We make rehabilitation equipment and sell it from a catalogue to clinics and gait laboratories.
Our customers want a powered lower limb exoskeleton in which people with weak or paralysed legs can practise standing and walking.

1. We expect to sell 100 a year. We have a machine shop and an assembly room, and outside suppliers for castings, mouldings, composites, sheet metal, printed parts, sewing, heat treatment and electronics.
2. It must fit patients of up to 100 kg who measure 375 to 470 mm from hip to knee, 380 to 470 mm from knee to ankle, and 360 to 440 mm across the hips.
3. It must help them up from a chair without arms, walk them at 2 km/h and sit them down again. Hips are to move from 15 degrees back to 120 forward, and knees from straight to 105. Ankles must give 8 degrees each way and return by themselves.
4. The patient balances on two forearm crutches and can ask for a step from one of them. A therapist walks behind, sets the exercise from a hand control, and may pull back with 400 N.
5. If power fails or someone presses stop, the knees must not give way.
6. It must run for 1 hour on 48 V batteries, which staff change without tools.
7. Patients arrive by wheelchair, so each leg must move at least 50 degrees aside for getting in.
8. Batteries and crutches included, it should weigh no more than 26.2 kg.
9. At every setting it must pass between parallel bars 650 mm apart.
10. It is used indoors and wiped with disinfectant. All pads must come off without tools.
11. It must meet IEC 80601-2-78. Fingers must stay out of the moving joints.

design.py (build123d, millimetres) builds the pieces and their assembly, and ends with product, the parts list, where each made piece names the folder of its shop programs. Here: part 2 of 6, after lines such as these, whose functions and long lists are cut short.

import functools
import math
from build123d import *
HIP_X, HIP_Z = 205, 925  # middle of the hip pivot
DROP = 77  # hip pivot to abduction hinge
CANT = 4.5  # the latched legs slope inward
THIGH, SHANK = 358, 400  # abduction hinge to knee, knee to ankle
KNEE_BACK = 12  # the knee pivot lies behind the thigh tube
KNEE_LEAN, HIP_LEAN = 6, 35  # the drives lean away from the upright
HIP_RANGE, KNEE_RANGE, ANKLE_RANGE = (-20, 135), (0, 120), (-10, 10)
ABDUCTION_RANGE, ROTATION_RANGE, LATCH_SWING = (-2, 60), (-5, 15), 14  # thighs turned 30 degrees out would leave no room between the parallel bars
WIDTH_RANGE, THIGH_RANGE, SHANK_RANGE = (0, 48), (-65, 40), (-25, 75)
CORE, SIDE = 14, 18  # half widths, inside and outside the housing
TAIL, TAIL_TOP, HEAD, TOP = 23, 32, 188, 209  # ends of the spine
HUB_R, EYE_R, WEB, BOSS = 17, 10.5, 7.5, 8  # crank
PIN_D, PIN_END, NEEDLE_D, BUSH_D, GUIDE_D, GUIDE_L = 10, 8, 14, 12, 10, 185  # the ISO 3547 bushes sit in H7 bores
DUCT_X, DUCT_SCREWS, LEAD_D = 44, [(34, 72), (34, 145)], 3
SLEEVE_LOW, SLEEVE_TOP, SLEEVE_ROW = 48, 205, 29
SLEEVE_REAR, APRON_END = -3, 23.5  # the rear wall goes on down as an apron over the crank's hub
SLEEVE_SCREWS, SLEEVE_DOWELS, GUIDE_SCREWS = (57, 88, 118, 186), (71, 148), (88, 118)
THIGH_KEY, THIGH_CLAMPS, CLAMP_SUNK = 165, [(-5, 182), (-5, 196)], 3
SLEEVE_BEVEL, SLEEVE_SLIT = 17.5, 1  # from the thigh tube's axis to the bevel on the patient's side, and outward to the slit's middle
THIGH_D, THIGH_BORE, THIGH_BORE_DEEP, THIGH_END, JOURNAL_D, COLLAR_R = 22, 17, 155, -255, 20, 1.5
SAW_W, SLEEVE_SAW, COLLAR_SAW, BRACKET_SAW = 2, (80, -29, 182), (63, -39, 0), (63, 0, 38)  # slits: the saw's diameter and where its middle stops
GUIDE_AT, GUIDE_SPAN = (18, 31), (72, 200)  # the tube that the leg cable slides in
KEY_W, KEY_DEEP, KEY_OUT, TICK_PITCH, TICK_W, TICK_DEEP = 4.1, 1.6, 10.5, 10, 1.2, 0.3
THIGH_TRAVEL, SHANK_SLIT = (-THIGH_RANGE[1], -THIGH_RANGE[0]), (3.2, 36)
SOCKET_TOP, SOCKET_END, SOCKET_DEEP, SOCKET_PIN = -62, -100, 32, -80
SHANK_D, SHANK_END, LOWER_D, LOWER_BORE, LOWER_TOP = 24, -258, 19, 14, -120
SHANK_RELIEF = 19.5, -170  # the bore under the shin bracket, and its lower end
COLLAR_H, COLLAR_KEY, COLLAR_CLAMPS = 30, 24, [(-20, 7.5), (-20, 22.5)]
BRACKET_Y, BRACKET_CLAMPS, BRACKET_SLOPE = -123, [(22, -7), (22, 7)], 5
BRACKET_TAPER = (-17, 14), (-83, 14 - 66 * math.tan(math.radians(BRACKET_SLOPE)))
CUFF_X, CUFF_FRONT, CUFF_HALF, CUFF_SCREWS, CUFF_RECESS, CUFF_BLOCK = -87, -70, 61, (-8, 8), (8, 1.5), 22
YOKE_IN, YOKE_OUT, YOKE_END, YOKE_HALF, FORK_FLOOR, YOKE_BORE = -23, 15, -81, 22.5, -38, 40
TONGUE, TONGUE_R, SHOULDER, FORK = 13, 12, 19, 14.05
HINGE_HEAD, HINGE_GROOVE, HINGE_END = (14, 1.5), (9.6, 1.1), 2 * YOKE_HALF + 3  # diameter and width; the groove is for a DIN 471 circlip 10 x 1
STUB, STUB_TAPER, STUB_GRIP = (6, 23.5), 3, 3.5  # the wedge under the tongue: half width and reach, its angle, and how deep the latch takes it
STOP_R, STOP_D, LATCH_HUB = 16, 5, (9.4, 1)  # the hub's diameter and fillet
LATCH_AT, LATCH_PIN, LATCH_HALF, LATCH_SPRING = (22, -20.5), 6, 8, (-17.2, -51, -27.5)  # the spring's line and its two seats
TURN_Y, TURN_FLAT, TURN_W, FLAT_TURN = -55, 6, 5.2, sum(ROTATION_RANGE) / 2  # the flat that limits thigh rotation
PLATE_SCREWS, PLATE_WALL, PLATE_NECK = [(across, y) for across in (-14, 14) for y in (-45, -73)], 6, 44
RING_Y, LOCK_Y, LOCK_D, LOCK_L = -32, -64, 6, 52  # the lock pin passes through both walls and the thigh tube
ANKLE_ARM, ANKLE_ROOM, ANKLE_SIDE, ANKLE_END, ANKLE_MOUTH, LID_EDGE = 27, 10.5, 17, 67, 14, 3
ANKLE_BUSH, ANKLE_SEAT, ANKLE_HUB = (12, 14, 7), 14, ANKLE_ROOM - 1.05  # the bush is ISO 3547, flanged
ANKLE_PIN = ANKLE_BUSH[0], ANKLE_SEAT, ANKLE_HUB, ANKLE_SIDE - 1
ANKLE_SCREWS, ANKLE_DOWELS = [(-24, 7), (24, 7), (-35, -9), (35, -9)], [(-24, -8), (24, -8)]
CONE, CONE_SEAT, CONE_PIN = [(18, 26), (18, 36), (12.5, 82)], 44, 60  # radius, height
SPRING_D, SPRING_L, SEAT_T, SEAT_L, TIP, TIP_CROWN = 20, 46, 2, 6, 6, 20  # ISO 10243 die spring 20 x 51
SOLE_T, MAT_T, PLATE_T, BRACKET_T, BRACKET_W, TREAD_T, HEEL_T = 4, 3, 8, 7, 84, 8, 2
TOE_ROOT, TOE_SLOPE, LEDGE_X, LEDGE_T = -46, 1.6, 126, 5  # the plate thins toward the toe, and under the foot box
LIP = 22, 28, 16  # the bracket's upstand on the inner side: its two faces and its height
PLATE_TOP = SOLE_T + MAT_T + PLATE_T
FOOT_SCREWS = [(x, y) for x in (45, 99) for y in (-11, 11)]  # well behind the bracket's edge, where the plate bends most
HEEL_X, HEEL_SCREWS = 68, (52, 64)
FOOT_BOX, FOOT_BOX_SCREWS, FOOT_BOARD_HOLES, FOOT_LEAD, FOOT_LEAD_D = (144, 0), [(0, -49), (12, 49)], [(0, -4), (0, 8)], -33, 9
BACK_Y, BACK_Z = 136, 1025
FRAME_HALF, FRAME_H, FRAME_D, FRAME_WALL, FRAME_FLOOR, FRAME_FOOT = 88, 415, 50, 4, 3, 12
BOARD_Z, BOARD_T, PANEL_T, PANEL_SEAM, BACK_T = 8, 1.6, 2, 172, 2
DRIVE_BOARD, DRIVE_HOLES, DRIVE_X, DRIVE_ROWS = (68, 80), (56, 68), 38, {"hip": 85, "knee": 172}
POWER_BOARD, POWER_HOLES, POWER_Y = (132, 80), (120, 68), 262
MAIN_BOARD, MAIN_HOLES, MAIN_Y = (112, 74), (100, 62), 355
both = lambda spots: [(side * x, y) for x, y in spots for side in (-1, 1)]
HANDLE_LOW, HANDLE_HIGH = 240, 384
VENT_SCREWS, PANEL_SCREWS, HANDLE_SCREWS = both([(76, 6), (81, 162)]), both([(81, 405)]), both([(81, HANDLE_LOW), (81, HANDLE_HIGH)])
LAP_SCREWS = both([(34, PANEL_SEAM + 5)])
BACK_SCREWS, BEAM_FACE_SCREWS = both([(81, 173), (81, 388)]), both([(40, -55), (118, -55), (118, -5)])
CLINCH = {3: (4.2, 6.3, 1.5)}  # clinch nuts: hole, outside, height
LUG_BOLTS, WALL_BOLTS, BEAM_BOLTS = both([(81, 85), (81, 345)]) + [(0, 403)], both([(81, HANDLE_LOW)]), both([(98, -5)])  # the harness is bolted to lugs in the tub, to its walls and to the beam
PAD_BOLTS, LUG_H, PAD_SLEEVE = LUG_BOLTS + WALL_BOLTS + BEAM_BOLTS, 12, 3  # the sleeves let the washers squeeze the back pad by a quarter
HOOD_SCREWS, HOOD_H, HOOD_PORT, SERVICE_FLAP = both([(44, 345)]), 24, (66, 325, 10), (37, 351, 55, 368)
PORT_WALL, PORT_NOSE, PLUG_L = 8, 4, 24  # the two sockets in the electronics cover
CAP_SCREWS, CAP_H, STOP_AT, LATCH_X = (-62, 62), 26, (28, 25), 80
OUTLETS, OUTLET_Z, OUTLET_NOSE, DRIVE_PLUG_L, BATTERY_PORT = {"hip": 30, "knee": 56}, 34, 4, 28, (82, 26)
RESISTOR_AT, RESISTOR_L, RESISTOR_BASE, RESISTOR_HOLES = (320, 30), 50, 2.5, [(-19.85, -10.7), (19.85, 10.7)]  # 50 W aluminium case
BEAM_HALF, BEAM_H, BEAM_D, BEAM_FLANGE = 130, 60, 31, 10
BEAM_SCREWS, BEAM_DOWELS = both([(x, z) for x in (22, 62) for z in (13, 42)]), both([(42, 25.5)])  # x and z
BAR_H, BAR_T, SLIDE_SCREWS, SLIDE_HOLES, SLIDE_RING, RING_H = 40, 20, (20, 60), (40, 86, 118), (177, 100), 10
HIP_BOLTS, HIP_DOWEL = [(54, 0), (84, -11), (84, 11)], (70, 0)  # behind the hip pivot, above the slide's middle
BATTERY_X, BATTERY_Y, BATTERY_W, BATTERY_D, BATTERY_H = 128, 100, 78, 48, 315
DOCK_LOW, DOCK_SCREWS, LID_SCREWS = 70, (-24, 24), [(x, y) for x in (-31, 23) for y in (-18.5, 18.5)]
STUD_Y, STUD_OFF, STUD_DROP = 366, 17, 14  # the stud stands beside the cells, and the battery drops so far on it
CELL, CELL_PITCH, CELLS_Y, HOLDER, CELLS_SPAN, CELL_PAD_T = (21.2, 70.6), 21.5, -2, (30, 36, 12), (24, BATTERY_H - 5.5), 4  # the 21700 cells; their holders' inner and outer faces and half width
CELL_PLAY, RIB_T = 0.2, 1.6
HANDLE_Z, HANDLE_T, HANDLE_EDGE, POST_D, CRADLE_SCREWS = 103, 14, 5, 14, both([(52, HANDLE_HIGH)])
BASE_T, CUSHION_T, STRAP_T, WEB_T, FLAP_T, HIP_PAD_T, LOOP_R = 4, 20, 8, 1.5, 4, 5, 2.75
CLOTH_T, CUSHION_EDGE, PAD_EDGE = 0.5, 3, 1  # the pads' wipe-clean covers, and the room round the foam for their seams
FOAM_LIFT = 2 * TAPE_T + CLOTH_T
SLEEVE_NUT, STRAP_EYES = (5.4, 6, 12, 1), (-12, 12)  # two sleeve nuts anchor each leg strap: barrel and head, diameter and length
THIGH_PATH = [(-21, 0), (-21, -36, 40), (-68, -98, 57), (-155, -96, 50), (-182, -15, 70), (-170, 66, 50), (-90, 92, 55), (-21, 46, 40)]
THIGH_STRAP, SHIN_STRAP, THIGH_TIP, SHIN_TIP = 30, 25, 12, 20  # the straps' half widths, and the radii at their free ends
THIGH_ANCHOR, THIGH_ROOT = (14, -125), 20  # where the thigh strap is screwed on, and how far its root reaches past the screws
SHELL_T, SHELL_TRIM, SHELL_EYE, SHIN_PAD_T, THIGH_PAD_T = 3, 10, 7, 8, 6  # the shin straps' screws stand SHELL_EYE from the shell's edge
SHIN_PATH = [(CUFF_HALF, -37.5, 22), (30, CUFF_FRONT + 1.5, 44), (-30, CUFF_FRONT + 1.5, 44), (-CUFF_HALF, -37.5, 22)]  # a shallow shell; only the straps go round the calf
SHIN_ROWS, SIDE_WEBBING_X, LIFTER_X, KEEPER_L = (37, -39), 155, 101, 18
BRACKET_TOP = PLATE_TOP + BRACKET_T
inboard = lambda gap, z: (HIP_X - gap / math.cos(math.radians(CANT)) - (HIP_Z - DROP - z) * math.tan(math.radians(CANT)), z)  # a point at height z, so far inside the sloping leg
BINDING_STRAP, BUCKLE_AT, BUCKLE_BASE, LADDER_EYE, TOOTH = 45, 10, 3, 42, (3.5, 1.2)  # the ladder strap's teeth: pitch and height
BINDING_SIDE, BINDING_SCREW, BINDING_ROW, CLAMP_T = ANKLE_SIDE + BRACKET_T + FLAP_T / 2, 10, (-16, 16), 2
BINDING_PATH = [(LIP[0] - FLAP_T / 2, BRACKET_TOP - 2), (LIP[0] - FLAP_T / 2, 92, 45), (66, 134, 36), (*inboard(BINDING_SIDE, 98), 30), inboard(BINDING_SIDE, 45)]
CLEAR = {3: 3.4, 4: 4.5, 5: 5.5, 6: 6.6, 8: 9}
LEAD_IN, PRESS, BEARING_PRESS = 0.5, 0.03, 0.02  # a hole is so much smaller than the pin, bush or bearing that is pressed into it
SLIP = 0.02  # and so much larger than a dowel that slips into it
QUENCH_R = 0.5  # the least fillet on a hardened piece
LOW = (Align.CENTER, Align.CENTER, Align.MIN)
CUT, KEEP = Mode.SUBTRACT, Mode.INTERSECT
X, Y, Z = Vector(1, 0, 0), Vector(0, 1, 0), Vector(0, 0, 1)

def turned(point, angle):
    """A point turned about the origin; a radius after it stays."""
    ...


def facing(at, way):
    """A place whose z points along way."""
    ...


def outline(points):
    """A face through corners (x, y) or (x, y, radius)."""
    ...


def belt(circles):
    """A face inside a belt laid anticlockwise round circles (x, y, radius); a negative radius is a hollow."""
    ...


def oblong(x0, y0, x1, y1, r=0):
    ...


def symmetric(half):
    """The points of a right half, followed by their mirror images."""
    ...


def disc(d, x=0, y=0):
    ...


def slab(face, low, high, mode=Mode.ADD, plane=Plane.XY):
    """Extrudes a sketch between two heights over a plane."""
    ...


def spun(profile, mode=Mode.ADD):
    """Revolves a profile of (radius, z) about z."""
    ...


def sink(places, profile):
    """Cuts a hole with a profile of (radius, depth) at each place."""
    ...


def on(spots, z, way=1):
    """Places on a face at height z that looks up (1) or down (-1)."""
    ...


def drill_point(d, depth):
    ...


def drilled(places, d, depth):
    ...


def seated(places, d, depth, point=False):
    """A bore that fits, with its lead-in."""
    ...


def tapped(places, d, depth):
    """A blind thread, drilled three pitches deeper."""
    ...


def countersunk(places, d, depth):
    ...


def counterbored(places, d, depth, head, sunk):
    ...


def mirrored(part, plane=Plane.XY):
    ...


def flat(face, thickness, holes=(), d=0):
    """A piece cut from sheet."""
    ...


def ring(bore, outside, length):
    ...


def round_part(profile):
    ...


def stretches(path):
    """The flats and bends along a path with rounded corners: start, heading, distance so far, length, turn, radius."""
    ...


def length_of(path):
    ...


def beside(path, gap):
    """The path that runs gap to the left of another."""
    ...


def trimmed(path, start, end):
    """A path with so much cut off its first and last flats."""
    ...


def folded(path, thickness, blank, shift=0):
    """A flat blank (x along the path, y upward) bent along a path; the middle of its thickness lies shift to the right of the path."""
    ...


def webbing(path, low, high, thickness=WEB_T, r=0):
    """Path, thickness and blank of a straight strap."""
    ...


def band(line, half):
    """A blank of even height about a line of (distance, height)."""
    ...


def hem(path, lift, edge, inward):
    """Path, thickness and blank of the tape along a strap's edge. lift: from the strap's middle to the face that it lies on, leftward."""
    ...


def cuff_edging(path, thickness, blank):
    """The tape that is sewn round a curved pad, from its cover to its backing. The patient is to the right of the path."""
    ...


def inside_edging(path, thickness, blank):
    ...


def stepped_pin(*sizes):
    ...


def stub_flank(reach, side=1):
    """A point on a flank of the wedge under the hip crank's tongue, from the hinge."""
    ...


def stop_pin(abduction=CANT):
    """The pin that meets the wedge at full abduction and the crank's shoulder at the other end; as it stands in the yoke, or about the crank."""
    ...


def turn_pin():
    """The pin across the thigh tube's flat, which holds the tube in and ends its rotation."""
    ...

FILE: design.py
def make_thigh_yoke():
    """Fork of the abduction hinge, and the bearing in which the thigh turns."""
    with BuildPart() as yoke:
        slab(belt([(0, 0, 14), (YOKE_IN + 7, 0, 7), (YOKE_IN + 3, YOKE_END + 3, 3), (YOKE_OUT - 1, YOKE_END + 1, 1), (YOKE_OUT + 9, FORK_FLOOR, -9), (*LATCH_AT, 7.5)]), -YOKE_HALF, YOKE_HALF)
        slab(oblong(-30, FORK_FLOOR, 40, 20), -FORK, FORK, CUT)
        seated([facing((0, YOKE_END, 0), -Y)], JOURNAL_D + 3, YOKE_BORE)
        for spots, d in (([(0, 0)], PIN_D), ([LATCH_AT], LATCH_PIN), ([stop_pin(), turn_pin()], STOP_D)):
            seated(on(spots, YOKE_HALF) + on(spots, -YOKE_HALF, -1), d - PRESS, 2 * YOKE_HALF)
        drilled(on([(0, RING_Y)], YOKE_HALF), 6, 2 * YOKE_HALF)  # M6
        seated(on([(0, LOCK_Y)], YOKE_HALF) + on([(0, LOCK_Y)], -YOKE_HALF, -1), LOCK_D, 2 * YOKE_HALF)
        drilled([facing((LATCH_SPRING[0], FORK_FLOOR, 0), Y)], 7.5, FORK_FLOOR - LATCH_SPRING[1])
        tapped([facing((YOKE_IN, y, across), -X) for across, y in PLATE_SCREWS], 5, 11.5)
    return yoke.part


def abduction_pin_profile():
    """From its end to its head, without the groove."""
    r, head, top = PIN_D / 2, HINGE_HEAD[0] / 2, -HINGE_HEAD[1]
    return [(r - LEAD_IN, HINGE_END), (r, HINGE_END - LEAD_IN), (r, 0, QUENCH_R), (head, 0), (head, top)]


def make_abduction_pin():
    """10 h6, hardened, pressed through the yoke up to its head; a circlip holds it behind"""
    with BuildPart() as pin:
        spun([(0, HINGE_END), *abduction_pin_profile(), (0, -HINGE_HEAD[1])])
        slab(disc(HINGE_HEAD[0]) - disc(HINGE_GROOVE[0]), 2 * YOKE_HALF, 2 * YOKE_HALF + HINGE_GROOVE[1], CUT)
    return pin.part


def make_abduction_latch():
    """Its two teeth seat on the crank's wedge without play, and lock themselves. A push on the tail only seats them; it is pulled outward to free the leg."""
    (x, y), top, root = LATCH_AT, STUB[1] - STUB_GRIP, STUB[1] + 3.3
    notch = [turned((*stub_flank(reach, side), r), CANT) for reach, side, r in ((top, 1, 0), (root, 1, 3.2), (root, -1, 3.2), (top, -1, 0))]
    sole = [(x + u, y + v, r) for u, v, r in (turned((along, FORK_FLOOR - y, r), -LATCH_SWING) for along, r in ((-41.5, 1), (-12, 6)))]  # lies on the fork's floor when open
    hub = [(0, FORK - 0.15), (LATCH_HUB[0] / 2, FORK - 0.15), (LATCH_HUB[0] / 2, LATCH_HALF, LATCH_HUB[1]), (LATCH_HUB[0] / 2 + LATCH_HUB[1], LATCH_HALF)]
    with BuildPart() as latch:
        slab(outline([(x + 6, y + 6, 5.9), (x - 4, y + 6, 5), (14, -19.5, 3.2), *notch, (-7.5, -20.5, 2), (-22.5, -24.5, 1), *sole, (19, -32, 3.2), (21, -50, 30), (27, -70, 2), (32, -68.5, 2), (27, -49, 30)]), -LATCH_HALF, LATCH_HALF)
        add(Pos(x, y) * round_part(hub + [(r, -z, *radius) for r, z, *radius in hub[::-1]]))
        drilled(on([LATCH_AT], FORK), LATCH_PIN + 0.04, 2 * FORK)
        drilled([facing((LATCH_SPRING[0], FORK_FLOOR, 0), -Y)], 8, LATCH_SPRING[2] - FORK_FLOOR)
    return latch.part


def make_latch_spring():
    return ring(5.4, 7, LATCH_SPRING[2] - LATCH_SPRING[1])


def thigh_tube_profile():
    r, journal, collar, top = THIGH_D / 2 - 0.02, JOURNAL_D / 2 - 0.02, YOKE_END - 1.55, YOKE_END + YOKE_BORE - 0.5
    return [(r - 1, THIGH_END), (r, THIGH_END + 1), (r, collar - 3.5, COLLAR_R), (14.5, collar - 3.5), (14.5, collar), (journal, collar, COLLAR_R), (journal, top - LEAD_IN), (journal - LEAD_IN, top)]


def key_slot(at, travel, d, plane):
    """The keyway in a telescope's inner tube, which leaves the wall closed; its ends stop on the key screw."""
    slab(oblong(-KEY_W / 2, at + travel[0] - KEY_W / 2, KEY_W / 2, at + travel[1] + KEY_W / 2, KEY_W / 2), d / 2 - KEY_DEEP, d, CUT, plane)


def tick_places(mouth, travel):
    return range(mouth + travel[0] + 5, mouth + travel[1] + 1, TICK_PITCH)


def ticks(mouth, travel, d, plane):
    """The length scale, read at the outer tube's mouth."""
    for z in tick_places(mouth, travel):
        slab(oblong(-9, z - TICK_W / 2, 9, z + TICK_W / 2), d / 2 - TICK_DEEP, d, CUT, plane)


FRONT_VIEW, REAR_VIEW = Plane.XZ, Plane((0, 0, 0), x_dir=-X, z_dir=Y)


@functools.cache
def make_thigh_tube_left():
    with BuildPart() as tube:
        spun([(0, THIGH_END), *thigh_tube_profile(), (0, thigh_tube_profile()[-1][1])])
        sink(on([(0, 0)], THIGH_END, -1), [(THIGH_BORE / 2, 0), *drill_point(THIGH_BORE, THIGH_BORE_DEEP)])
        key_slot(THIGH_KEY - THIGH, THIGH_TRAVEL, THIGH_D, FRONT_VIEW)
        ticks(SLEEVE_TOP - THIGH, THIGH_TRAVEL, THIGH_D, REAR_VIEW)
        drilled([facing((0, JOURNAL_D / 2, LOCK_Y), Y)], LOCK_D, JOURNAL_D)
        slab(Rot(0, 0, -FLAT_TURN) * oblong(-20, -20, -TURN_FLAT, 20), TURN_Y - TURN_W / 2, TURN_Y + TURN_W / 2, CUT)
    return tube.part


def make_thigh_tube_right():
    return mirrored(make_thigh_tube_left(), Plane.YZ)


def slit(saw, way, plane=Plane.XY):
    """A clamp's slit, as the saw leaves it when it comes in from way."""
    d, x, y = saw
    slab(belt([(x, y, d / 2), (x + d * way[0], y + d * way[1], d / 2)]), -SAW_W / 2, SAW_W / 2, CUT, plane)


def clamp_hole(place, d, half, head, sunk, off=0):
    """Clearance above the slit and a thread below it; the slit lies off above the middle."""
    sink([place], [(head / 2, 0), (head / 2, sunk), (CLEAR[d] / 2, sunk), (CLEAR[d] / 2, half - off), (d / 2, half - off), (d / 2, 2 * half), (0, 2 * half)])


@functools.cache
def make_thigh_sleeve_right():
    """Rear wall of the knee housing; the thigh tube slides in it and is clamped at its mouth, by screws whose heads face away from the patient.
    Its bevel lets it turn past the thigh cuff at every length, and its apron keeps fingers from the crank's stop."""
    web = [turned(p, -KNEE_LEAN) for p in ((29.8, TOP - 6), (29.8, TOP))]
    with BuildPart() as sleeve:
        slab(outline([(SLEEVE_REAR, APRON_END, 1), (0, APRON_END, 1), (0, SLEEVE_LOW, 3.5), (35, SLEEVE_LOW, 3), (35, web[0][1], 5.5), *web, (web[1][0] - 3, SLEEVE_TOP),
                      (-19, SLEEVE_TOP, 3), (-19, 174, 3), (-10, 172, 3.5), (-9, 152, 3), (SLEEVE_REAR, 147, 5.5)]), -CORE, CORE)
        seated([facing((KNEE_BACK, SLEEVE_TOP, 0), Y)], THIGH_D, SLEEVE_TOP - APRON_END)
        for place in on(THIGH_CLAMPS, CORE):
            clamp_hole(place, 6, CORE, 11, CLAMP_SUNK, SLEEVE_SLIT)
        slit(SLEEVE_SAW, (0, 1), Plane.XY.offset(SLEEVE_SLIT))
        slab(oblong(-30, APRON_END - 1, 0, SLEEVE_TOP + 1), -SLEEVE_BEVEL, -30, CUT, Plane(Pos(KNEE_BACK, 0) * Rot(0, ROTATION_RANGE[1], 0)))
        drilled([facing((35, THIGH_KEY, 0), X)], 6, 15)  # M6
        drilled(on([(SLEEVE_ROW, y) for y in SLEEVE_DOWELS], CORE), 6 - PRESS, 2 * CORE)
        for side in (1, -1):
            tapped(on([(SLEEVE_ROW, y) for y in SLEEVE_SCREWS], side * CORE, side), 4, 10)
    return sleeve.part


def make_thigh_sleeve_left():
    return mirrored(make_thigh_sleeve_right())


@functools.cache
def make_cable_guide_a():
    """The leg cable slides through it into its loop."""
    (x, z), (low, high) = GUIDE_AT, GUIDE_SPAN
    with BuildPart() as guide:
        slab(belt([(x, z, 9.5), (x - 8, SIDE, 0), (SLEEVE_ROW + 5, SIDE, 0), (SLEEVE_ROW + 1, SIDE + 7, 4)]), -high, -low, plane=Plane.XZ)
        sink([facing((x, high, z), Y)], [(8.3, 0), (7, 6), (7, high - low - 6), (8.3, high - low), (0, high - low)])
        counterbored(on([(SLEEVE_ROW, y) for y in GUIDE_SCREWS], SIDE + 24), CLEAR[4], 24, 7.6, 20)
    return guide.part


def make_cable_guide_b():
    return mirrored(make_cable_guide_a())


def thigh_bracket_sheet():
    path = beside(trimmed(THIGH_PATH[:4], -PLATE_NECK / 2, 43), -(FLAP_T + PLATE_WALL) / 2)
    end = length_of(path)
    blank = outline([(0, -154, 8), (47, -154, 60), (end, -174, 10), (end, -126, 10), (PLATE_NECK, -100), (PLATE_NECK, -36, 8), (0, -36, 8)])
    eyes = [(-THIGH_ANCHOR[0], THIGH_ANCHOR[1] + z) for z in STRAP_EYES]
    return path, PLATE_WALL, blank - [disc(CLEAR[5], PLATE_NECK / 2 + across, y) for across, y in PLATE_SCREWS + eyes]


def thigh_pad_sheet(layer=0):
    """Path, thickness and outline of the pad (0), its backing (-1) or its cover (1)."""
    path = beside(trimmed(THIGH_PATH[:4], -30, 36), -FLAP_T / 2 - PLATE_WALL - FOAM_LIFT - (THIGH_PAD_T + layer * (THIGH_PAD_T + CLOTH_T)) / 2)
    end = length_of(path)
    return path, CLOTH_T if layer else THIGH_PAD_T, outline([(0, -160, 10), (44, -160, 60), (end, -182, 12), (end, -120, 12), (51, -92), (51, -10, 22), (0, -10, 22)])


def thigh_strap_way():
    """The strap's path from its free end to its root, and its middle line: it is cut on a curve, so that it dips toward the inside."""
    (y, z), lap = THIGH_ANCHOR, beside(trimmed(THIGH_PATH[1:5], 31, 0), WEB_T)
    path = [*lap[:3], *THIGH_PATH[4:], (THIGH_PATH[0][0], y - THIGH_ROOT)]
    end = length_of(path)
    return path, [(0, -134, THIGH_TIP), (160, -166, 300), (255, -166, 300), (end - 47, z, 100), (end, z)]


def thigh_strap_sheet():
    """From the bracket's rear edge round the thigh and over the bracket's arm. It is lined with loop fabric, so it hooks on wherever it is drawn to."""
    path, middle = thigh_strap_way()
    return path, FLAP_T, band(middle, THIGH_STRAP) - [disc(CLEAR[5], length_of(path) - THIGH_ROOT, THIGH_ANCHOR[1] + z) for z in STRAP_EYES]


def thigh_tape_sheet():
    """The hook tape on the bracket's arm."""
    path = beside(trimmed(THIGH_PATH[1:4], 15, 45), (WEB_T - FLAP_T) / 2)
    return path, WEB_T, band([(0, -131.5, 8), (length_of(path), -149.5, 8)], 22)


def thigh_hem_sheet():
    path, ((_, tip, _), *middle) = thigh_strap_way()
    start = THIGH_TIP + 3
    return hem(path, FLAP_T / 2, [(start, tip + (middle[0][1] - tip) * start / middle[0][0]), *middle], 0)


@functools.cache
def make_thigh_bracket_left():
    return folded(*thigh_bracket_sheet())


def make_thigh_bracket_right():
    return mirrored(make_thigh_bracket_left(), Plane.YZ)


@functools.cache
def make_thigh_pad_left():
    return folded(*inside_edging(*thigh_pad_sheet()))


def make_thigh_pad_right():
    return mirrored(make_thigh_pad_left(), Plane.YZ)


@functools.cache
def make_thigh_pad_cover_left():
    return folded(*inside_edging(*thigh_pad_sheet(1)))


def make_thigh_pad_cover_right():
    return mirrored(make_thigh_pad_cover_left(), Plane.YZ)


@functools.cache
def make_thigh_pad_backing_left():
    return folded(*thigh_pad_sheet(-1))


def make_thigh_pad_backing_right():
    return mirrored(make_thigh_pad_backing_left(), Plane.YZ)


@functools.cache
def make_thigh_pad_edging_left():
    return cuff_edging(*thigh_pad_sheet())


def make_thigh_pad_edging_right():
    return mirrored(make_thigh_pad_edging_left(), Plane.YZ)


@functools.cache
def make_thigh_strap_left():
    return folded(*thigh_strap_sheet())


def make_thigh_strap_right():
    return mirrored(make_thigh_strap_left(), Plane.YZ)


@functools.cache
def make_thigh_tape_left():
    return folded(*thigh_tape_sheet())


def make_thigh_tape_right():
    return mirrored(make_thigh_tape_left(), Plane.YZ)


@functools.cache
def make_thigh_hem_left():
    return folded(*thigh_hem_sheet())


def make_thigh_hem_right():
    return mirrored(make_thigh_hem_left(), Plane.YZ)


# ======== Shank

def make_shank_tube():
    """Its bore is relieved where the shin bracket squeezes it, so the lower tube slides with the bracket tight."""
    top, (relief, end) = SOCKET_END + SOCKET_DEEP, SHANK_RELIEF
    with BuildPart() as tube:
        slab(disc(SHANK_D), SHANK_END, top)
        seated(on([(0, 0)], SHANK_END, -1), LOWER_D, 200)
        sink(on([(0, 0)], top), [(relief / 2, 0), *drill_point(relief, top - end)])
        drilled([facing((0, -SHANK_D / 2, SHANK_END + COLLAR_KEY), -Y)], 6.2, 5)
        drilled([facing((SHANK_D / 2, 0, SOCKET_PIN), X)], 5, SHANK_D)
        slab(oblong(-SHANK_SLIT[0] / 2, SHANK_END - 5, SHANK_SLIT[0] / 2, SHANK_END + SHANK_SLIT[1], SHANK_SLIT[0] / 2), 8, 15, CUT, REAR_VIEW)
    return tube.part


def lower_tube_profile():
    r, end = LOWER_D / 2 - 0.02, CONE_SEAT - SHANK
    return [(r - LEAD_IN, end), (r, end + LEAD_IN), (r, LOWER_TOP - LEAD_IN), (r - LEAD_IN, LOWER_TOP)]


def make_lower_shank_tube():
    with BuildPart() as tube:
        spun([(LOWER_BORE / 2, CONE_SEAT - SHANK), *lower_tube_profile(), (LOWER_BORE / 2, LOWER_TOP)])
        key_slot(SHANK_END + COLLAR_KEY, SHANK_RANGE, LOWER_D, FRONT_VIEW)
        ticks(SHANK_END, SHANK_RANGE, LOWER_D, REAR_VIEW)
        drilled([facing((LOWER_D / 2, 0, CONE_PIN - SHANK), X)], 5, LOWER_D)
    return tube.part


def make_shank_clamp():
    """Slit from end to end; two screws squeeze the shank tube's slit mouth. The key screw is in front."""
    with BuildPart() as clamp:
        slab(belt([(14, 0, 6), (0, 0, 14.5), (-15, 13.5, -5.5), (-23, 5, 3), (-23, -5, 3), (-15, -13.5, -5.5), (0, 0, 14.5)]), -COLLAR_H, 0, plane=Plane.XZ)
        seated([facing((0, COLLAR_H, 0), Y)], SHANK_D + 0.04, COLLAR_H)
        for place in on(COLLAR_CLAMPS, 8):
            clamp_hole(place, 5, 8, 9, 1)
        drilled([facing((20, COLLAR_KEY, 0), X)], 6, 10)  # M6
        slab(oblong(-30, 0, 0, COLLAR_H), -SAW_W / 2, SAW_W / 2, CUT)
    return clamp.part


def make_shin_bracket():
    """Clamped on the shank tube by two screws at 3.5 N m; it curves round to the front of the shin."""
    (y0, high), (y1, low) = BRACKET_TAPER
    with BuildPart() as bracket:
        slab(belt([(CUFF_X - CUFF_BLOCK + 2, CUFF_FRONT - 2, 2), (CUFF_X - CUFF_BLOCK + 2, CUFF_FRONT - 10, 2), (-50, CUFF_FRONT + 48, 60), (0, 0, 16.5), (13.5, 17.5, -5.5), (5, 25, 3), (-5, 25, 3), (-13.5, 17.5, -5.5),
                   (0, 0, 16.5), (-52, CUFF_FRONT + 40, -40)]), -high, high)
        for side in (1, -1):
            slab(outline([(y0, side * high), (y1, side * low), (-90, side * low), (-90, side * high)]), -120, 30, CUT, Plane.YZ)
        seated(on([(0, 0)], high), SHANK_D + 0.04, 2 * high)
        for y, z in BRACKET_CLAMPS:
            clamp_hole(facing((8, y, z), X), 5, 8, 9, 1)
        slab(oblong(-SAW_W / 2, 5, SAW_W / 2, 30), -high, high, CUT)
        slab(belt([(CUFF_X + x, 0, CUFF_RECESS[0] / 2) for x in CUFF_SCREWS]), 12 - CUFF_FRONT - CUFF_RECESS[1], 13 - CUFF_FRONT, CUT, Plane.XZ)
        slab(Pos(CUFF_X + CUFF_BLOCK, 0) * oblong(-TICK_W / 2, -high, TICK_W / 2, high), 12 - CUFF_FRONT - TICK_DEEP, 13 - CUFF_FRONT, CUT, Plane.XZ)  # seam of the end block
        drilled([facing((CUFF_X + x, CUFF_FRONT - 12, 0), -Y) for x in CUFF_SCREWS], 4, 12)  # M4
    return bracket.part


def shin_shell_sheet():
    path = trimmed(SHIN_PATH, SHELL_TRIM, SHELL_TRIM)
    end = length_of(path)
    eyes = [disc(CLEAR[5], s, row + z) for s in (SHELL_EYE, end - SHELL_EYE) for row in SHIN_ROWS for z in STRAP_EYES]
    return path, SHELL_T, oblong(0, -76, end, 62, 14) - [disc(CLEAR[4], end / 2 + x, 0) for x in CUFF_SCREWS] - eyes


def shin_pad_sheet(layer=0):
    """Path, thickness and outline of the pad (0), its backing (-1) or its cover (1)."""
    path = beside(trimmed(SHIN_PATH, 9, 9), -SHELL_T / 2 - FOAM_LIFT - (SHIN_PAD_T + layer * (SHIN_PAD_T + CLOTH_T)) / 2)
    return webbing(path, -83, 69, CLOTH_T if layer else SHIN_PAD_T, 14)


def shin_strap_path(long):
    """From the free end across the shell and round the calf to the root, which the free end laps. The long strap's surplus stands off."""
    rear, lift, knuckle = [(-CUFF_HALF, 64, 54), (CUFF_HALF, 64, 54)], (SHELL_T + FLAP_T) / 2, Vector(*trimmed(SHIN_PATH[:2], 0, 12.5)[1])
    root = [(knuckle.X, knuckle.Y, SHIN_PATH[1][2]), tuple(knuckle + Vector(*turned((7, 0), 210)))[:2]]
    hooked, over = beside([*SHIN_PATH, rear[0]], lift + WEB_T), beside(trimmed(SHIN_PATH, 4, 0), lift + FLAP_T + SLEEVE_NUT[3] + 0.2)[0]
    front = hooked[1][1]
    tip = [(150, front - 12), (40, front, 200)] if long else [over, (over[0] + front - over[1], front, 25)]
    return [*tip, *hooked[2:4], *beside([SHIN_PATH[3], *rear, SHIN_PATH[0], *root], lift)[1:]]


def shin_strap_sheet(long=False):
    """Lined with loop fabric, so it hooks on the shell's tape wherever it is drawn to."""
    path = shin_strap_path(long)
    end, (start, heading, run, *_) = length_of(path), stretches(path)[-3]
    eye = run + (Vector(*trimmed(SHIN_PATH, SHELL_TRIM + SHELL_EYE, 0)[0]) - start).dot(heading)
    return path, FLAP_T, band([(0, 0, SHIN_TIP), (end, 0)], SHIN_STRAP) - [disc(CLEAR[5], eye, z) for z in STRAP_EYES]


def shin_tape_sheet():
    """The hook tape on the shell's front."""
    return webbing(beside(trimmed(SHIN_PATH[1:], 18.5, SHELL_TRIM + 1), (SHELL_T + WEB_T) / 2), -22, 22, r=12)


def shin_hem_sheet(long=False):
    path = shin_strap_path(long)
    return hem(path, FLAP_T / 2, [(SHIN_TIP, 0), (length_of(path), 0)], 0)


def make_shin_shell():
    return folded(*shin_shell_sheet())


def make_shin_pad():
    return folded(*inside_edging(*shin_pad_sheet()))


def make_shin_pad_cover():
    return folded(*inside_edging(*shin_pad_sheet(1)))


def make_shin_pad_backing():
    return folded(*shin_pad_sheet(-1))


def make_shin_pad_edging():
    return cuff_edging(*shin_pad_sheet())


def make_shin_strap():
    return folded(*shin_strap_sheet())


def make_long_shin_strap():
    return folded(*shin_strap_sheet(True))


def make_shin_tape():
    return folded(*shin_tape_sheet())


def make_shin_hem():
    return folded(*shin_hem_sheet())


def make_long_shin_hem():
    return folded(*shin_hem_sheet(True))


# ======== Ankle and foot

def make_ankle_lever():
    """Socket for the lower tube; its crowned tongue reaches down between the two springs."""
    dx, dy = turned((TIP_CROWN - 2, 0), -14)
    half = [(TIP - TIP_CROWN + dx, dy - ANKLE_ARM, 2), (TIP - TIP_CROWN, -ANKLE_ARM, TIP_CROWN), (TIP + 7.9, -18.5, -8.2), (0, 0, 13), (13, CONE[0][1], 0)]
    with BuildPart() as lever:
        revolve(outline([(0, CONE[0][1]), *CONE, (0, CONE[-1][1])]), Axis.Y)
        slab(belt(half + [(-x, y, r) for x, y, r in half[::-1]]), -WEB, WEB)
        slab(disc(20), -ANKLE_HUB, ANKLE_HUB)
        seated(on([(0, 0)], ANKLE_HUB), ANKLE_SEAT - PRESS, 2 * ANKLE_HUB)
        seated([facing((0, CONE[-1][1], 0), Y)], LOWER_D, CONE[-1][1] - CONE_SEAT)
        drilled(on([(0, CONE_PIN)], 20), 5 - PRESS, 40)
    return lever.part


def make_ankle_pin():
    """Its middle is pressed flush into the lever, and is caught between the flanges of the two bushes"""
    return stepped_pin(*ANKLE_PIN)


def ankle_outline():
    return outline(symmetric([(ANKLE_END, -43, 5), (ANKLE_END, -13, 8), (29, 17, 8)]))


def ankle_wall(side):
    """Bush seat, screw and dowel holes of the ankle housing's floor or lid."""
    seated(on([(0, 0)], side * ANKLE_ROOM, -side), *ANKLE_BUSH[1:])
    drilled(on(ANKLE_SCREWS, ANKLE_SIDE), CLEAR[5], 2 * ANKLE_SIDE)
    seated(on(ANKLE_DOWELS, ANKLE_ROOM, -side), 6 - PRESS if side < 0 else 6 + SLIP, 2 * ANKLE_SIDE)


def make_ankle_housing():
    """Its mouth leaves the lever's neck free: the stops lie inside the springs."""
    mouth, end, room = [turned((13, y), -ANKLE_MOUTH) for y in (17, 24)], ANKLE_END - 9, SPRING_D / 2 + 1.3
    with BuildPart() as housing:
        slab(ankle_outline(), -ANKLE_SIDE, ANKLE_ROOM)
        slab(outline(symmetric([(end, -ANKLE_ARM - room, 3.2), (end, room - ANKLE_ARM, 3.2), (16, room - ANKLE_ARM, 2), (16, 6, 4), *mouth])), -ANKLE_ROOM, ANKLE_ROOM, CUT)
        ankle_wall(-1)
        drilled([facing((side * ANKLE_END, -ANKLE_ARM, 0), X * side) for side in (1, -1)], 8, 10)  # M8
    return housing.part


def make_ankle_lid():
    with BuildPart() as lid:
        slab(ankle_outline(), ANKLE_ROOM, ANKLE_SIDE)
        fillet(lid.edges().group_by(Axis.Z)[-1], LID_EDGE)
        ankle_wall(1)
        drilled(on(ANKLE_SCREWS, ANKLE_SIDE), 10, 1)
    return lid.part


def seat_profile(length):
    r = SPRING_D / 4 - 0.2
    return [(2 * r, 0), (2 * r, SEAT_T), (r, SEAT_T), (r, length - 1), (r - 1, length)]


def stop_length():
    """The stop's pin meets the lever's spring seat at the end of the ankle's range."""
    return round(TIP + SPRING_L + 2 * SEAT_T - turned((TIP + SEAT_L, -ANKLE_ARM - seat_profile(SEAT_L)[-1][0]), ANKLE_RANGE[1])[0], 1)


def make_spring_seat():
    return round_part([(0, 0), *seat_profile(SEAT_L), (0, SEAT_L)])


def make_ankle_stop():
    """The spring's outer seat. Wherever the adjuster stands, its pin keeps the spring within a fifth of its free length."""
    return round_part([(0, 0), *seat_profile(stop_length()), (0, stop_length())])


def on_bracket(spots):
    """Places on the foot bracket's outer face, under points of the ankle housing."""
    return [facing(Vector(HIP_X, HIP_Z - DROP, x) + Vector(*turned((-ANKLE_SIDE, y - THIGH - SHANK), -CANT)), Vector(*turned((1, 0), -CANT))) for x, y in spots]


def binding_taps():
    inner, outer = binding_seats()
    return [place for y in BINDING_ROW for place in (inner * Pos(0, y, -FLAP_T), outer * Pos(0, y, -FLAP_T - BRACKET_T) * Rot(180, 0, 0))]


def make_foot_bracket():
    """An angle whose upright follows the sloping leg, so that the sole lies flat. The inner binding is clamped outside its lip, clear of the shoe."""
    top, inner = on_bracket([(0, 14)])[0].position.Y, ANKLE_SIDE + BRACKET_T
    with BuildPart() as bracket:
        slab(outline([(LIP[0], PLATE_TOP, 2), (*inboard(ANKLE_SIDE, PLATE_TOP), 12), inboard(ANKLE_SIDE, top), (*inboard(inner, top), 4), (*inboard(inner, BRACKET_TOP), 10.5),
                      (LIP[1], BRACKET_TOP), (LIP[1], BRACKET_TOP + LIP[2]), (LIP[0], BRACKET_TOP + LIP[2], 2)]), -BRACKET_W / 2, BRACKET_W / 2)
        drilled(on_bracket(ANKLE_SCREWS), 5, BRACKET_T + 1)  # M5
        seated(on_bracket(ANKLE_DOWELS), 6 + SLIP, BRACKET_T + 1)
        drilled(binding_taps(), 4, BRACKET_T + 1)  # M4
        countersunk([facing((x, BRACKET_TOP, y), Y) for x, y in FOOT_SCREWS], 5, BRACKET_T)
    return bracket.part


def sole_outline():
    return outline([(26, 88, 38), (24, -20, 200), (12, -140, 120), (36, -218, 42), (112, -218, 48), (132, -135, 120), (122, -80, 40), (163, -50, 10), (163, 56, 8), (111, 56, 4), (108, 88, 26)])


def sensor_outline(grow=0):
    """Toe and heel zones, and the tail that runs out in front of the bracket's screws to the foot board."""
    x, edge = FOOT_BOX[0], FOOT_LEAD + 18
    return (disc(56 + 2 * grow, 72, -145) + disc(44 + 2 * grow, HEEL_X, 54) + oblong(62 - grow, -145, 74 + grow, 54)
            + oblong(68, edge - 10 - grow, x, edge + grow) + oblong(x - 7 - grow, FOOT_LEAD - 5 - grow, x + 7 + grow, edge + grow)).face()


def make_sole():
    return flat(sole_outline(), SOLE_T)


def make_sensor_mat():
    return flat(sole_outline() - sensor_outline(0.5), MAT_T)


FOOT_TAPS = {5: FOOT_SCREWS, 4: [(HEEL_X, y) for y in HEEL_SCREWS], 3: [(FOOT_BOX[0] + x, FOOT_BOX[1] + y) for x, y in FOOT_BOX_SCREWS + FOOT_BOARD_HOLES]}


TOE = Pos(0, TOE_ROOT, PLATE_T) * Rot(TOE_SLOPE, 0, 0)


@functools.cache
def make_foot_plate_left():
    with BuildPart() as plate:
        slab(sole_outline(), 0, PLATE_T)
        slab(oblong(0, -200, 200, 10), 0, PLATE_T, CUT, Plane(TOE))
        slab(oblong(LEDGE_X, -92, 200, 100), LEDGE_T, PLATE_T, CUT)
        drilled(on([(FOOT_BOX[0], FOOT_LEAD)], PLATE_T), FOOT_LEAD_D, PLATE_T)
        for d, spots in FOOT_TAPS.items():
            drilled(on(spots, PLATE_T), d, PLATE_T)
    return plate.part


def make_foot_plate_right():
    return mirrored(make_foot_plate_left(), Plane.YZ)


def make_toe_tread():
    return flat(outline([(25, 0, 4), (16, -94, 116), (39, -168, 39), (109, -168, 45), (128, -89, 116), (114, 0, 4)]), TREAD_T)


def make_heel_tread():
    """Brings the heel level with the bracket; the heel stop's screws lie sunk in its slot."""
    return flat(outline(symmetric([(35, 44.5, 4), (35, 69, 11), (12, 76, 2)])) - oblong(-4.3, 47, 4.3, 73, 4.2), BRACKET_T - HEEL_T)


def heel_stop_sheet():
    path = [(44, 1), (86, 1, 9.5), (92, 48)]
    blank = outline([(0, -36, 5), (26, -36, 12), (32, -14, 2), (length_of(path), -14, 6), (length_of(path), 14, 6), (32, 14, 2), (26, 36, 12), (0, 36, 5)])
    return path, HEEL_T, blank - oblong(4, -2.25, 27, 2.25, 2.25)

def make_heel_stop():
    return folded(*heel_stop_sheet())


def binding_sheet(inner=False):
    """The outer flap, which goes over the shoe and carries the ratchet, or the short inner one with the strap."""
    runs, end = stretches(BINDING_PATH), length_of(BINDING_PATH)
    crown, (start, heading, split, *_) = runs[3][2] + 20, runs[2]
    blank = outline([(0, -26), (22, -26, 30), (crown, 14, 150), (end - 25, -26, 30), (end, -26), (end, 30), (crown, 92, 120), (39, 62, 30), (0, 30)])
    blank -= [disc(CLEAR[4], *p) for p in (*((s, y) for s in (BINDING_SCREW, end - BINDING_SCREW) for y in BINDING_ROW), (runs[4][2] + BUCKLE_AT, BINDING_STRAP), (LADDER_EYE, BINDING_STRAP))]
    if inner:
        return [*BINDING_PATH[:2], tuple(start + heading * 5)[:2]], FLAP_T, (blank & oblong(0, -99, split + 5, 99)).face()
    return [tuple(start + heading * 7)[:2], *BINDING_PATH[2:]], FLAP_T, Pos(-split - 7, 0) * (blank & oblong(split + 7, -99, end, 99)).face()


def on_binding(k, run, way=1):
    """A place on the binding's outer face (1) or inner face (-1), so far along one of its flats."""
    start, heading = stretches(BINDING_PATH)[k][:2]
    return Plane(start + heading * run + Z.cross(heading) * way * FLAP_T / 2, x_dir=heading, z_dir=Z.cross(heading) * way).location


def binding_seats():
    """Where the clamp strips lie on the binding's two ends."""
    return on_binding(0, BINDING_SCREW), on_binding(-1, stretches(BINDING_PATH)[-1][3] - BINDING_SCREW, -1)


def make_binding_clamp():
    """Presses a flap's whole width on the foot bracket"""
    return flat(oblong(-7, -25, 7, 25, 4), CLAMP_T, [(0, y) for y in BINDING_ROW], CLEAR[4])


@functools.cache
def make_foot_binding_left():
    return folded(*binding_sheet())


def make_foot_binding_right():
    return mirrored(make_foot_binding_left(), Plane.YZ)


@functools.cache
def make_inner_binding_left():
    return folded(*binding_sheet(True))


def make_inner_binding_right():
    return mirrored(make_inner_binding_left(), Plane.YZ)


@functools.cache
def make_foot_box_left():
    """Covers the foot board"""
    with BuildPart() as box:
        slab(oblong(-15, -44, 15, 44, 6), 0, 16)
        fillet(box.edges().group_by(Axis.Z)[-1], 3)
        for x, y in FOOT_BOX_SCREWS:
            slab(belt([(x, y, 4.5), (x * 0.7, y * 0.8, 4.5)]), 0, 2.5)
        slab(oblong(-13, -42, 13, 42, 4), 0, 14, CUT)
        slab(oblong(-LEAD_D / 2, 40, LEAD_D / 2, 50), 0, LEAD_D, CUT)  # grips the foot cable
        drilled(on(FOOT_BOX_SCREWS, 2.5), CLEAR[3], 2.5)
    return box.part


def make_foot_box_right():
    return mirrored(make_foot_box_left(), Plane.YZ)


# ======== Back unit

def grid(size, x=0, y=0):
    return [(x + a * size[0] / 2, y + b * size[1] / 2) for a in (-1, 1) for b in (-1, 1)]


BOARD_POSTS = [p for y in DRIVE_ROWS.values() for x in (-DRIVE_X, DRIVE_X) for p in grid(DRIVE_HOLES, x, y)] + grid(POWER_HOLES, 0, POWER_Y) + grid(MAIN_HOLES, 0, MAIN_Y)


def resistor_seat(side):
    """On the inside of the tub's wall; x runs up the wall."""
    return Plane((side * (FRAME_HALF - FRAME_WALL), *RESISTOR_AT), x_dir=Y, z_dir=-X * side).location


def make_torso_frame():
    """The tub that holds the boards and cools the braking resistors; everything else hangs on it."""
    wall, top = FRAME_HALF - FRAME_WALL - 6.5, FRAME_H - 6
    room = [(wall, FRAME_FOOT + 6.5, 6.5), (wall, 148, 6.5), (81, 162, -7), (81, 173, -7), (wall, 187, 6.5), (wall, HANDLE_LOW - 14, 6.5), (81, HANDLE_LOW, -7), (wall, HANDLE_LOW + 14, 6.5),
            (wall, HANDLE_HIGH - 14, 6.5), (81, HANDLE_HIGH, -7), (67.5, top - 6.5, 6.5)]
    with BuildPart() as frame:
        slab(oblong(-FRAME_HALF, 0, FRAME_HALF, FRAME_H, 3), 0, FRAME_D)
        slab(belt(symmetric(room)), FRAME_FLOOR, FRAME_D, CUT)
        with Locations(*[(x, y, FRAME_FLOOR) for x, y in BOARD_POSTS]):
            Cylinder(3.25, BOARD_Z - FRAME_FLOOR, align=LOW)
        drilled(on(BOARD_POSTS, BOARD_Z), 3, BOARD_Z)  # M3
        tapped(on(VENT_SCREWS + PANEL_SCREWS, FRAME_D), 4, 10)
        tapped(on(HANDLE_SCREWS, FRAME_D), 6, 14)
        tapped(on(BACK_SCREWS, 0, -1), 4, 10)
        for x, y in LUG_BOLTS:
            back, turn = (FRAME_HALF - FRAME_WALL - abs(x), math.copysign(90, -x)) if x else (top - y, 0)
            slab(Pos(x, y) * Rot(0, 0, turn) * outline(symmetric([(6, -6, 5), (9, back, 6.5), (16, back), (16, back + 1)])), FRAME_FLOOR, LUG_H)
        drilled(on(LUG_BOLTS, 0, -1), 5, LUG_H)  # M5
        tapped(on(WALL_BOLTS, 0, -1), 5, 11.5)
        drilled([facing((x, 0, z), -Y) for x, z in BEAM_SCREWS], CLEAR[6], FRAME_FOOT)
        seated([facing((x, 0, z), -Y) for x, z in BEAM_DOWELS], 6 + SLIP, FRAME_FOOT)
        drilled([facing((x, FRAME_H, STOP_AT[1]), Y) for x in CAP_SCREWS], 4, 6)  # M4
        drilled([facing((x, FRAME_H, z), Y) for x, z in both([STOP_AT])], 20, 6)
        tapped([facing((side * LATCH_X, FRAME_H, STOP_AT[1]), Y) for side in (1, -1)], 4, 9)
        for side in (1, -1):
            drilled([facing((side * FRAME_HALF, y, OUTLET_Z), X * side) for y in OUTLETS.values()], 16.2, FRAME_WALL)
            countersunk([resistor_seat(side) * place for place in on(RESISTOR_HOLES, -FRAME_WALL, -1)], 3, FRAME_WALL)
            drilled([facing((side * FRAME_HALF, *BATTERY_PORT), X * side)], 12, FRAME_WALL)
            drilled([facing((side * FRAME_HALF, STUD_Y, BATTERY_PORT[1] - side * STUD_OFF), X * side)], 4, FRAME_WALL)  # M4
    return frame.part


def make_pelvis_beam():
    """Guide of the two width slides; their clamp screws run in its slots"""
    middle = -BEAM_H / 2
    with BuildPart() as beam:
        slab(oblong(-BEAM_HALF, -BEAM_H, BEAM_HALF, 0, 3), 0, BEAM_D)
        slab(oblong(-FRAME_HALF + 12, 0, FRAME_HALF - 12, FRAME_D), 0, BEAM_FLANGE, plane=Plane.XZ)  # flange for the rear row of screws
        slab(oblong(-140, middle - BAR_H / 2 - 0.05, 140, middle + BAR_H / 2 + 0.05), 0, BAR_T + 0.3, CUT)
        for side in (1, -1):
            x0, x1 = sorted((side * (SLIDE_SCREWS[0] - 4), side * (SLIDE_SCREWS[1] + WIDTH_RANGE[1] + 4)))
            slab(oblong(x0, middle - 4.2, x1, middle + 4.2, 4.2), 0, BEAM_D, CUT)
        tapped(on(BEAM_FACE_SCREWS, 0, -1), 4, 10)
        tapped(on(BEAM_BOLTS, 0, -1), 5, 11.5)
        drilled([facing((x, 0, z), Y) for x, z in BEAM_SCREWS], 6, BEAM_FLANGE)  # M6
        seated([facing((x, 0, z), Y) for x, z in BEAM_DOWELS], 6 - PRESS, 12, point=True)
    return beam.part


def make_width_slide():
    """Carries a hip drive on three bolts and a dowel"""
    face, front = HIP_X - SIDE, BACK_Y + 0.3
    with BuildPart() as slide:
        slab(outline([(2, front + BAR_T, 2), (2, front, 2), (face - 15, front, 20), (face - 15, 43, 6), (face, 43, 1), (face, front + BAR_T, 42)]), -BAR_H / 2, BAR_H / 2)
        drilled([facing((x, front + BAR_T, 0), Y) for x in SLIDE_SCREWS], 8, BAR_T)  # M8
        drilled([facing((x, front + BAR_T, 0), Y) for x in SLIDE_HOLES], 22, BAR_T)
        drilled([facing((face, y, z), X) for y, z in HIP_BOLTS], 8, 15)  # M8
        seated([facing((face, *HIP_DOWEL), X)], 6 - PRESS, 15)
        for side in (1, -1):
            tapped(on([SLIDE_RING], side * BAR_H / 2, side), 6, 7.5)
    return slide.part


DOCK_SPOTS = both([(BATTERY_X + x, DOCK_LOW + 14) for x in DOCK_SCREWS])


def make_back_plate():
    """Backs the pads, carries the battery docks and closes the pelvis beam; the harness bolts only pass through it"""
    with BuildPart() as plate:
        slab(outline(symmetric([(BEAM_HALF, -BEAM_H, 4), (BEAM_HALF, 62, 10), (162, 74, 6), (162, 150, 20), (140, 270, 100), (FRAME_HALF, 400, 6), (24, 400, 6), (12, FRAME_H - 2, 6)])), 0, BACK_T)
        for low, high in ((20, 150), (196, 330)):
            slab(oblong(-62, low, 62, high, 15), 0, BACK_T, CUT)
        for side in (1, -1):
            slab(outline([(side * 98, 105, 10), (side * 146, 105, 10), (side * 122, 270, 10), (side * 98, 270, 10)]), 0, BACK_T, CUT)
        drilled(on(BACK_SCREWS + BEAM_FACE_SCREWS, BACK_T), CLEAR[4], BACK_T)
        drilled(on(DOCK_SPOTS, BACK_T), 3.4, BACK_T)
        drilled(on(PAD_BOLTS, BACK_T), CLEAR[5], BACK_T)
    return plate.part


def make_vent_panel():
    with BuildPart() as panel:
        slab(oblong(-FRAME_HALF, 0, FRAME_HALF, PANEL_SEAM - 0.3, 3), 0, PANEL_T)
        with BuildSketch():
            with Locations((0, PANEL_SEAM / 2 + 2)):
                with GridLocations(8, 74, 17, 2):
                    SlotOverall(68, 4, rotation=90)
        extrude(amount=PANEL_T, mode=CUT)
        drilled(on(VENT_SCREWS, PANEL_T), CLEAR[4], PANEL_T)
    return panel.part


def make_rear_panel():
    with BuildPart() as panel:
        slab(oblong(-FRAME_HALF, PANEL_SEAM + 0.3, FRAME_HALF, FRAME_H, 3), 0, PANEL_T)
        slab(oblong(-36, 305, 36, 396, 8), 0, PANEL_T, CUT)  # lets the cords in and the radio out
        drilled(on(PANEL_SCREWS, PANEL_T), CLEAR[4], PANEL_T)
        drilled(on(HANDLE_SCREWS, PANEL_T), CLEAR[6], PANEL_T)
        drilled(on(HOOD_SCREWS, PANEL_T), CLINCH[3][0], PANEL_T)
        drilled(on(LAP_SCREWS, PANEL_T), CLEAR[3], PANEL_T)
    return panel.part


def make_lap_strip():
    """Hooks the rear panel's lower edge under the vent panel"""
    return flat(oblong(-42, PANEL_SEAM - 7, 42, PANEL_SEAM + 11, 3), PANEL_T, LAP_SCREWS, CLINCH[3][0])


def make_electronics_cover():
    """A shield with a raised middle, a round badge and a name strip."""
    def shield(inset, z):
        return Pos(0, 0, z) * outline(symmetric([(50 - inset, 272 + inset, 22 - inset), (HOOD_PORT[0] - inset, 320, 60), (HOOD_PORT[0] - inset, 410 - inset, 14 - inset)]))

    with BuildPart() as cover:
        loft([shield(0, 0), shield(5, HOOD_H - 4)], ruled=True)
        fillet(cover.edges().group_by(Axis.Z)[-1], 4)
        loft([Pos(0, 0, HOOD_H - 4) * oblong(-36, 286, 36, 400, 8), Pos(0, 0, HOOD_H) * oblong(-31, 292, 31, 396, 5)], ruled=True)
        slab(disc(46, 0, 350), HOOD_H, HOOD_H + 1.2)
        slab(oblong(-27, 301, 27, 310, 4), HOOD_H, HOOD_H + 1.2)
        loft([shield(2.5, 0), shield(7.2, HOOD_H - 6.5)], ruled=True, mode=CUT)
        slab(oblong(-29, 294, 29, 394, 4), 0, HOOD_H - 2.5, CUT)
        for x, y in HOOD_SCREWS:
            slab(disc(11, x, y), 0, HOOD_H - 5)
        slab(oblong(*SERVICE_FLAP, 1.5) - oblong(*(v + way for v, way in zip(SERVICE_FLAP, (1, 1, -1, -1))), 0.5), HOOD_H - 4.7, HOOD_H, CUT)  # seam of the service flap
        counterbored(on(HOOD_SCREWS, HOOD_H), CLEAR[3], HOOD_H, 7, HOOD_H - 16)
        for side in (1, -1):
            slab(disc(13, *HOOD_PORT[1:]), side * (HOOD_PORT[0] - PORT_WALL), side * HOOD_PORT[0], plane=Plane.YZ)
            drilled([facing((side * HOOD_PORT[0], *HOOD_PORT[1:]), X * side)], 8.2, PORT_WALL)
    return cover.part


def make_top_cap():
    """Crowns the frame and carries the stop and power buttons."""
    with BuildPart() as cap:
        slab(outline(symmetric([(72, 0), (72, 12, 5), (52, 14, 5), (46, CAP_H, 6)])), 0, FRAME_D + PANEL_T)
        slab(oblong(-42, -1, 42, CAP_H - 3), 3, FRAME_D - 1, CUT)
        counterbored([facing((x, 16, STOP_AT[1]), Y) for x in CAP_SCREWS], CLEAR[4], 16, 10, 10)
        drilled([facing((x, CAP_H, z), Y) for x, z in both([STOP_AT])], 16.2, 4)
        slab(oblong(-14, 12, 14, 38, 3), -CAP_H, 0.4 - CAP_H, CUT, Plane.XZ)  # field for the rating plate
    return cap.part


def make_handle_frame():
    """The therapist's grips."""
    middle = Pos(0, (HANDLE_LOW + HANDLE_HIGH) / 2)
    with BuildPart() as handle:
        slab(middle * belt(symmetric([(0, -479, -400), (79, -70, 15), (283, 0, -200), (79, 70, 15)])), 0, HANDLE_T)
        slab(middle * belt(symmetric([(0, -455, -400), (54, -44, 14), (212, 1, -150), (54, 46, 14)])), 0, HANDLE_T, CUT)
        fillet(handle.edges().group_by(Axis.Z)[0] + handle.edges().group_by(Axis.Z)[-1], HANDLE_EDGE)
        counterbored(on(HANDLE_SCREWS, HANDLE_T), CLEAR[6], HANDLE_T, 11, 8)
        drilled(on(CRADLE_SCREWS, HANDLE_T), 4, HANDLE_T)  # M4
    return handle.part


def make_handle_post():
    return ring(CLEAR[6], POST_D, HANDLE_Z - FRAME_D - PANEL_T)


def battery_section(inset=0):
    """x outward, y across; both outer corners are bevelled."""
    w, d = BATTERY_W / 2 - inset, BATTERY_D / 2 - inset
    return outline([(-w, -d, 2), (w - 8 + inset / 2, -d, 4), (w, 8 - inset / 2 - d, 4), (w, d - 8 + inset / 2, 4), (w - 8 + inset / 2, d, 4), (-w, d, 2)])


def make_battery_case():
    """Drops into its dock, and hooks over a stud on the frame by a keyhole, whose pocket is walled off from the cells. Six ribs guide the cells' holders from end to end."""
    stud, inner, (near, far, half) = Pos(STUD_OFF, STUD_Y - BATTERY_Y), -BATTERY_W / 2, HOLDER
    way = lambda z, play: Pos(0, CELLS_Y, z) * oblong(-far - min(play, 0.9), -half - play, far + min(play, 0.9), half + play)
    with BuildPart() as case:
        slab(battery_section(), 3, BATTERY_H)
        fillet(case.edges().group_by(Axis.Z)[-1], 1.5)
        slab(battery_section(2), 3, BATTERY_H - 2.5, CUT)
        for x in (-near - 1 - RIB_T, near + 1):
            slab(battery_section(1) & oblong(x, -BATTERY_D, x + RIB_T, BATTERY_D), 14, BATTERY_H - 2)
        slab(battery_section(1) & oblong(-BATTERY_W, CELLS_Y - 2, BATTERY_W, CELLS_Y + 2), 14, BATTERY_H - 2)
        loft([way(14, 1.5), way(20, CELL_PLAY), way(BATTERY_H - 2.5, CELL_PLAY)], ruled=True, mode=CUT)
        slab(stud * oblong(-6.5, -STUD_DROP - 7, 6.5, 7), inner + 1, -near - 1.5, plane=Plane.YZ)
        slab(stud * oblong(-5, -STUD_DROP - 5.2, 5, 5.2), inner + 2, inner + 4.4, CUT, Plane.YZ)
        for x, y in LID_SCREWS:
            slab(oblong(x - 6.5, y - 4, x + 6.5, y + 4, 2), 3, 14)
        drilled(on(LID_SCREWS, 3, -1), 2.3, 9)
        slab(stud * (oblong(-2.7, -STUD_DROP, 2.7, 2.7, 2.6) + disc(9.6, 0, -STUD_DROP)), inner - 1, inner + 2.1, CUT, Plane.YZ)
        for side in (1, -1):
            slab(oblong(inner + 3, 150, inner + 11, 190, 2), side * (BATTERY_D / 2 - 0.8), side * BATTERY_D, CUT, Plane.XZ)  # finger grips
    return case.part


def holder_sections():
    near, far, half = HOLDER
    return [oblong(x, CELLS_Y - half, x + far - near, CELLS_Y + half) for x in (-far, near)]
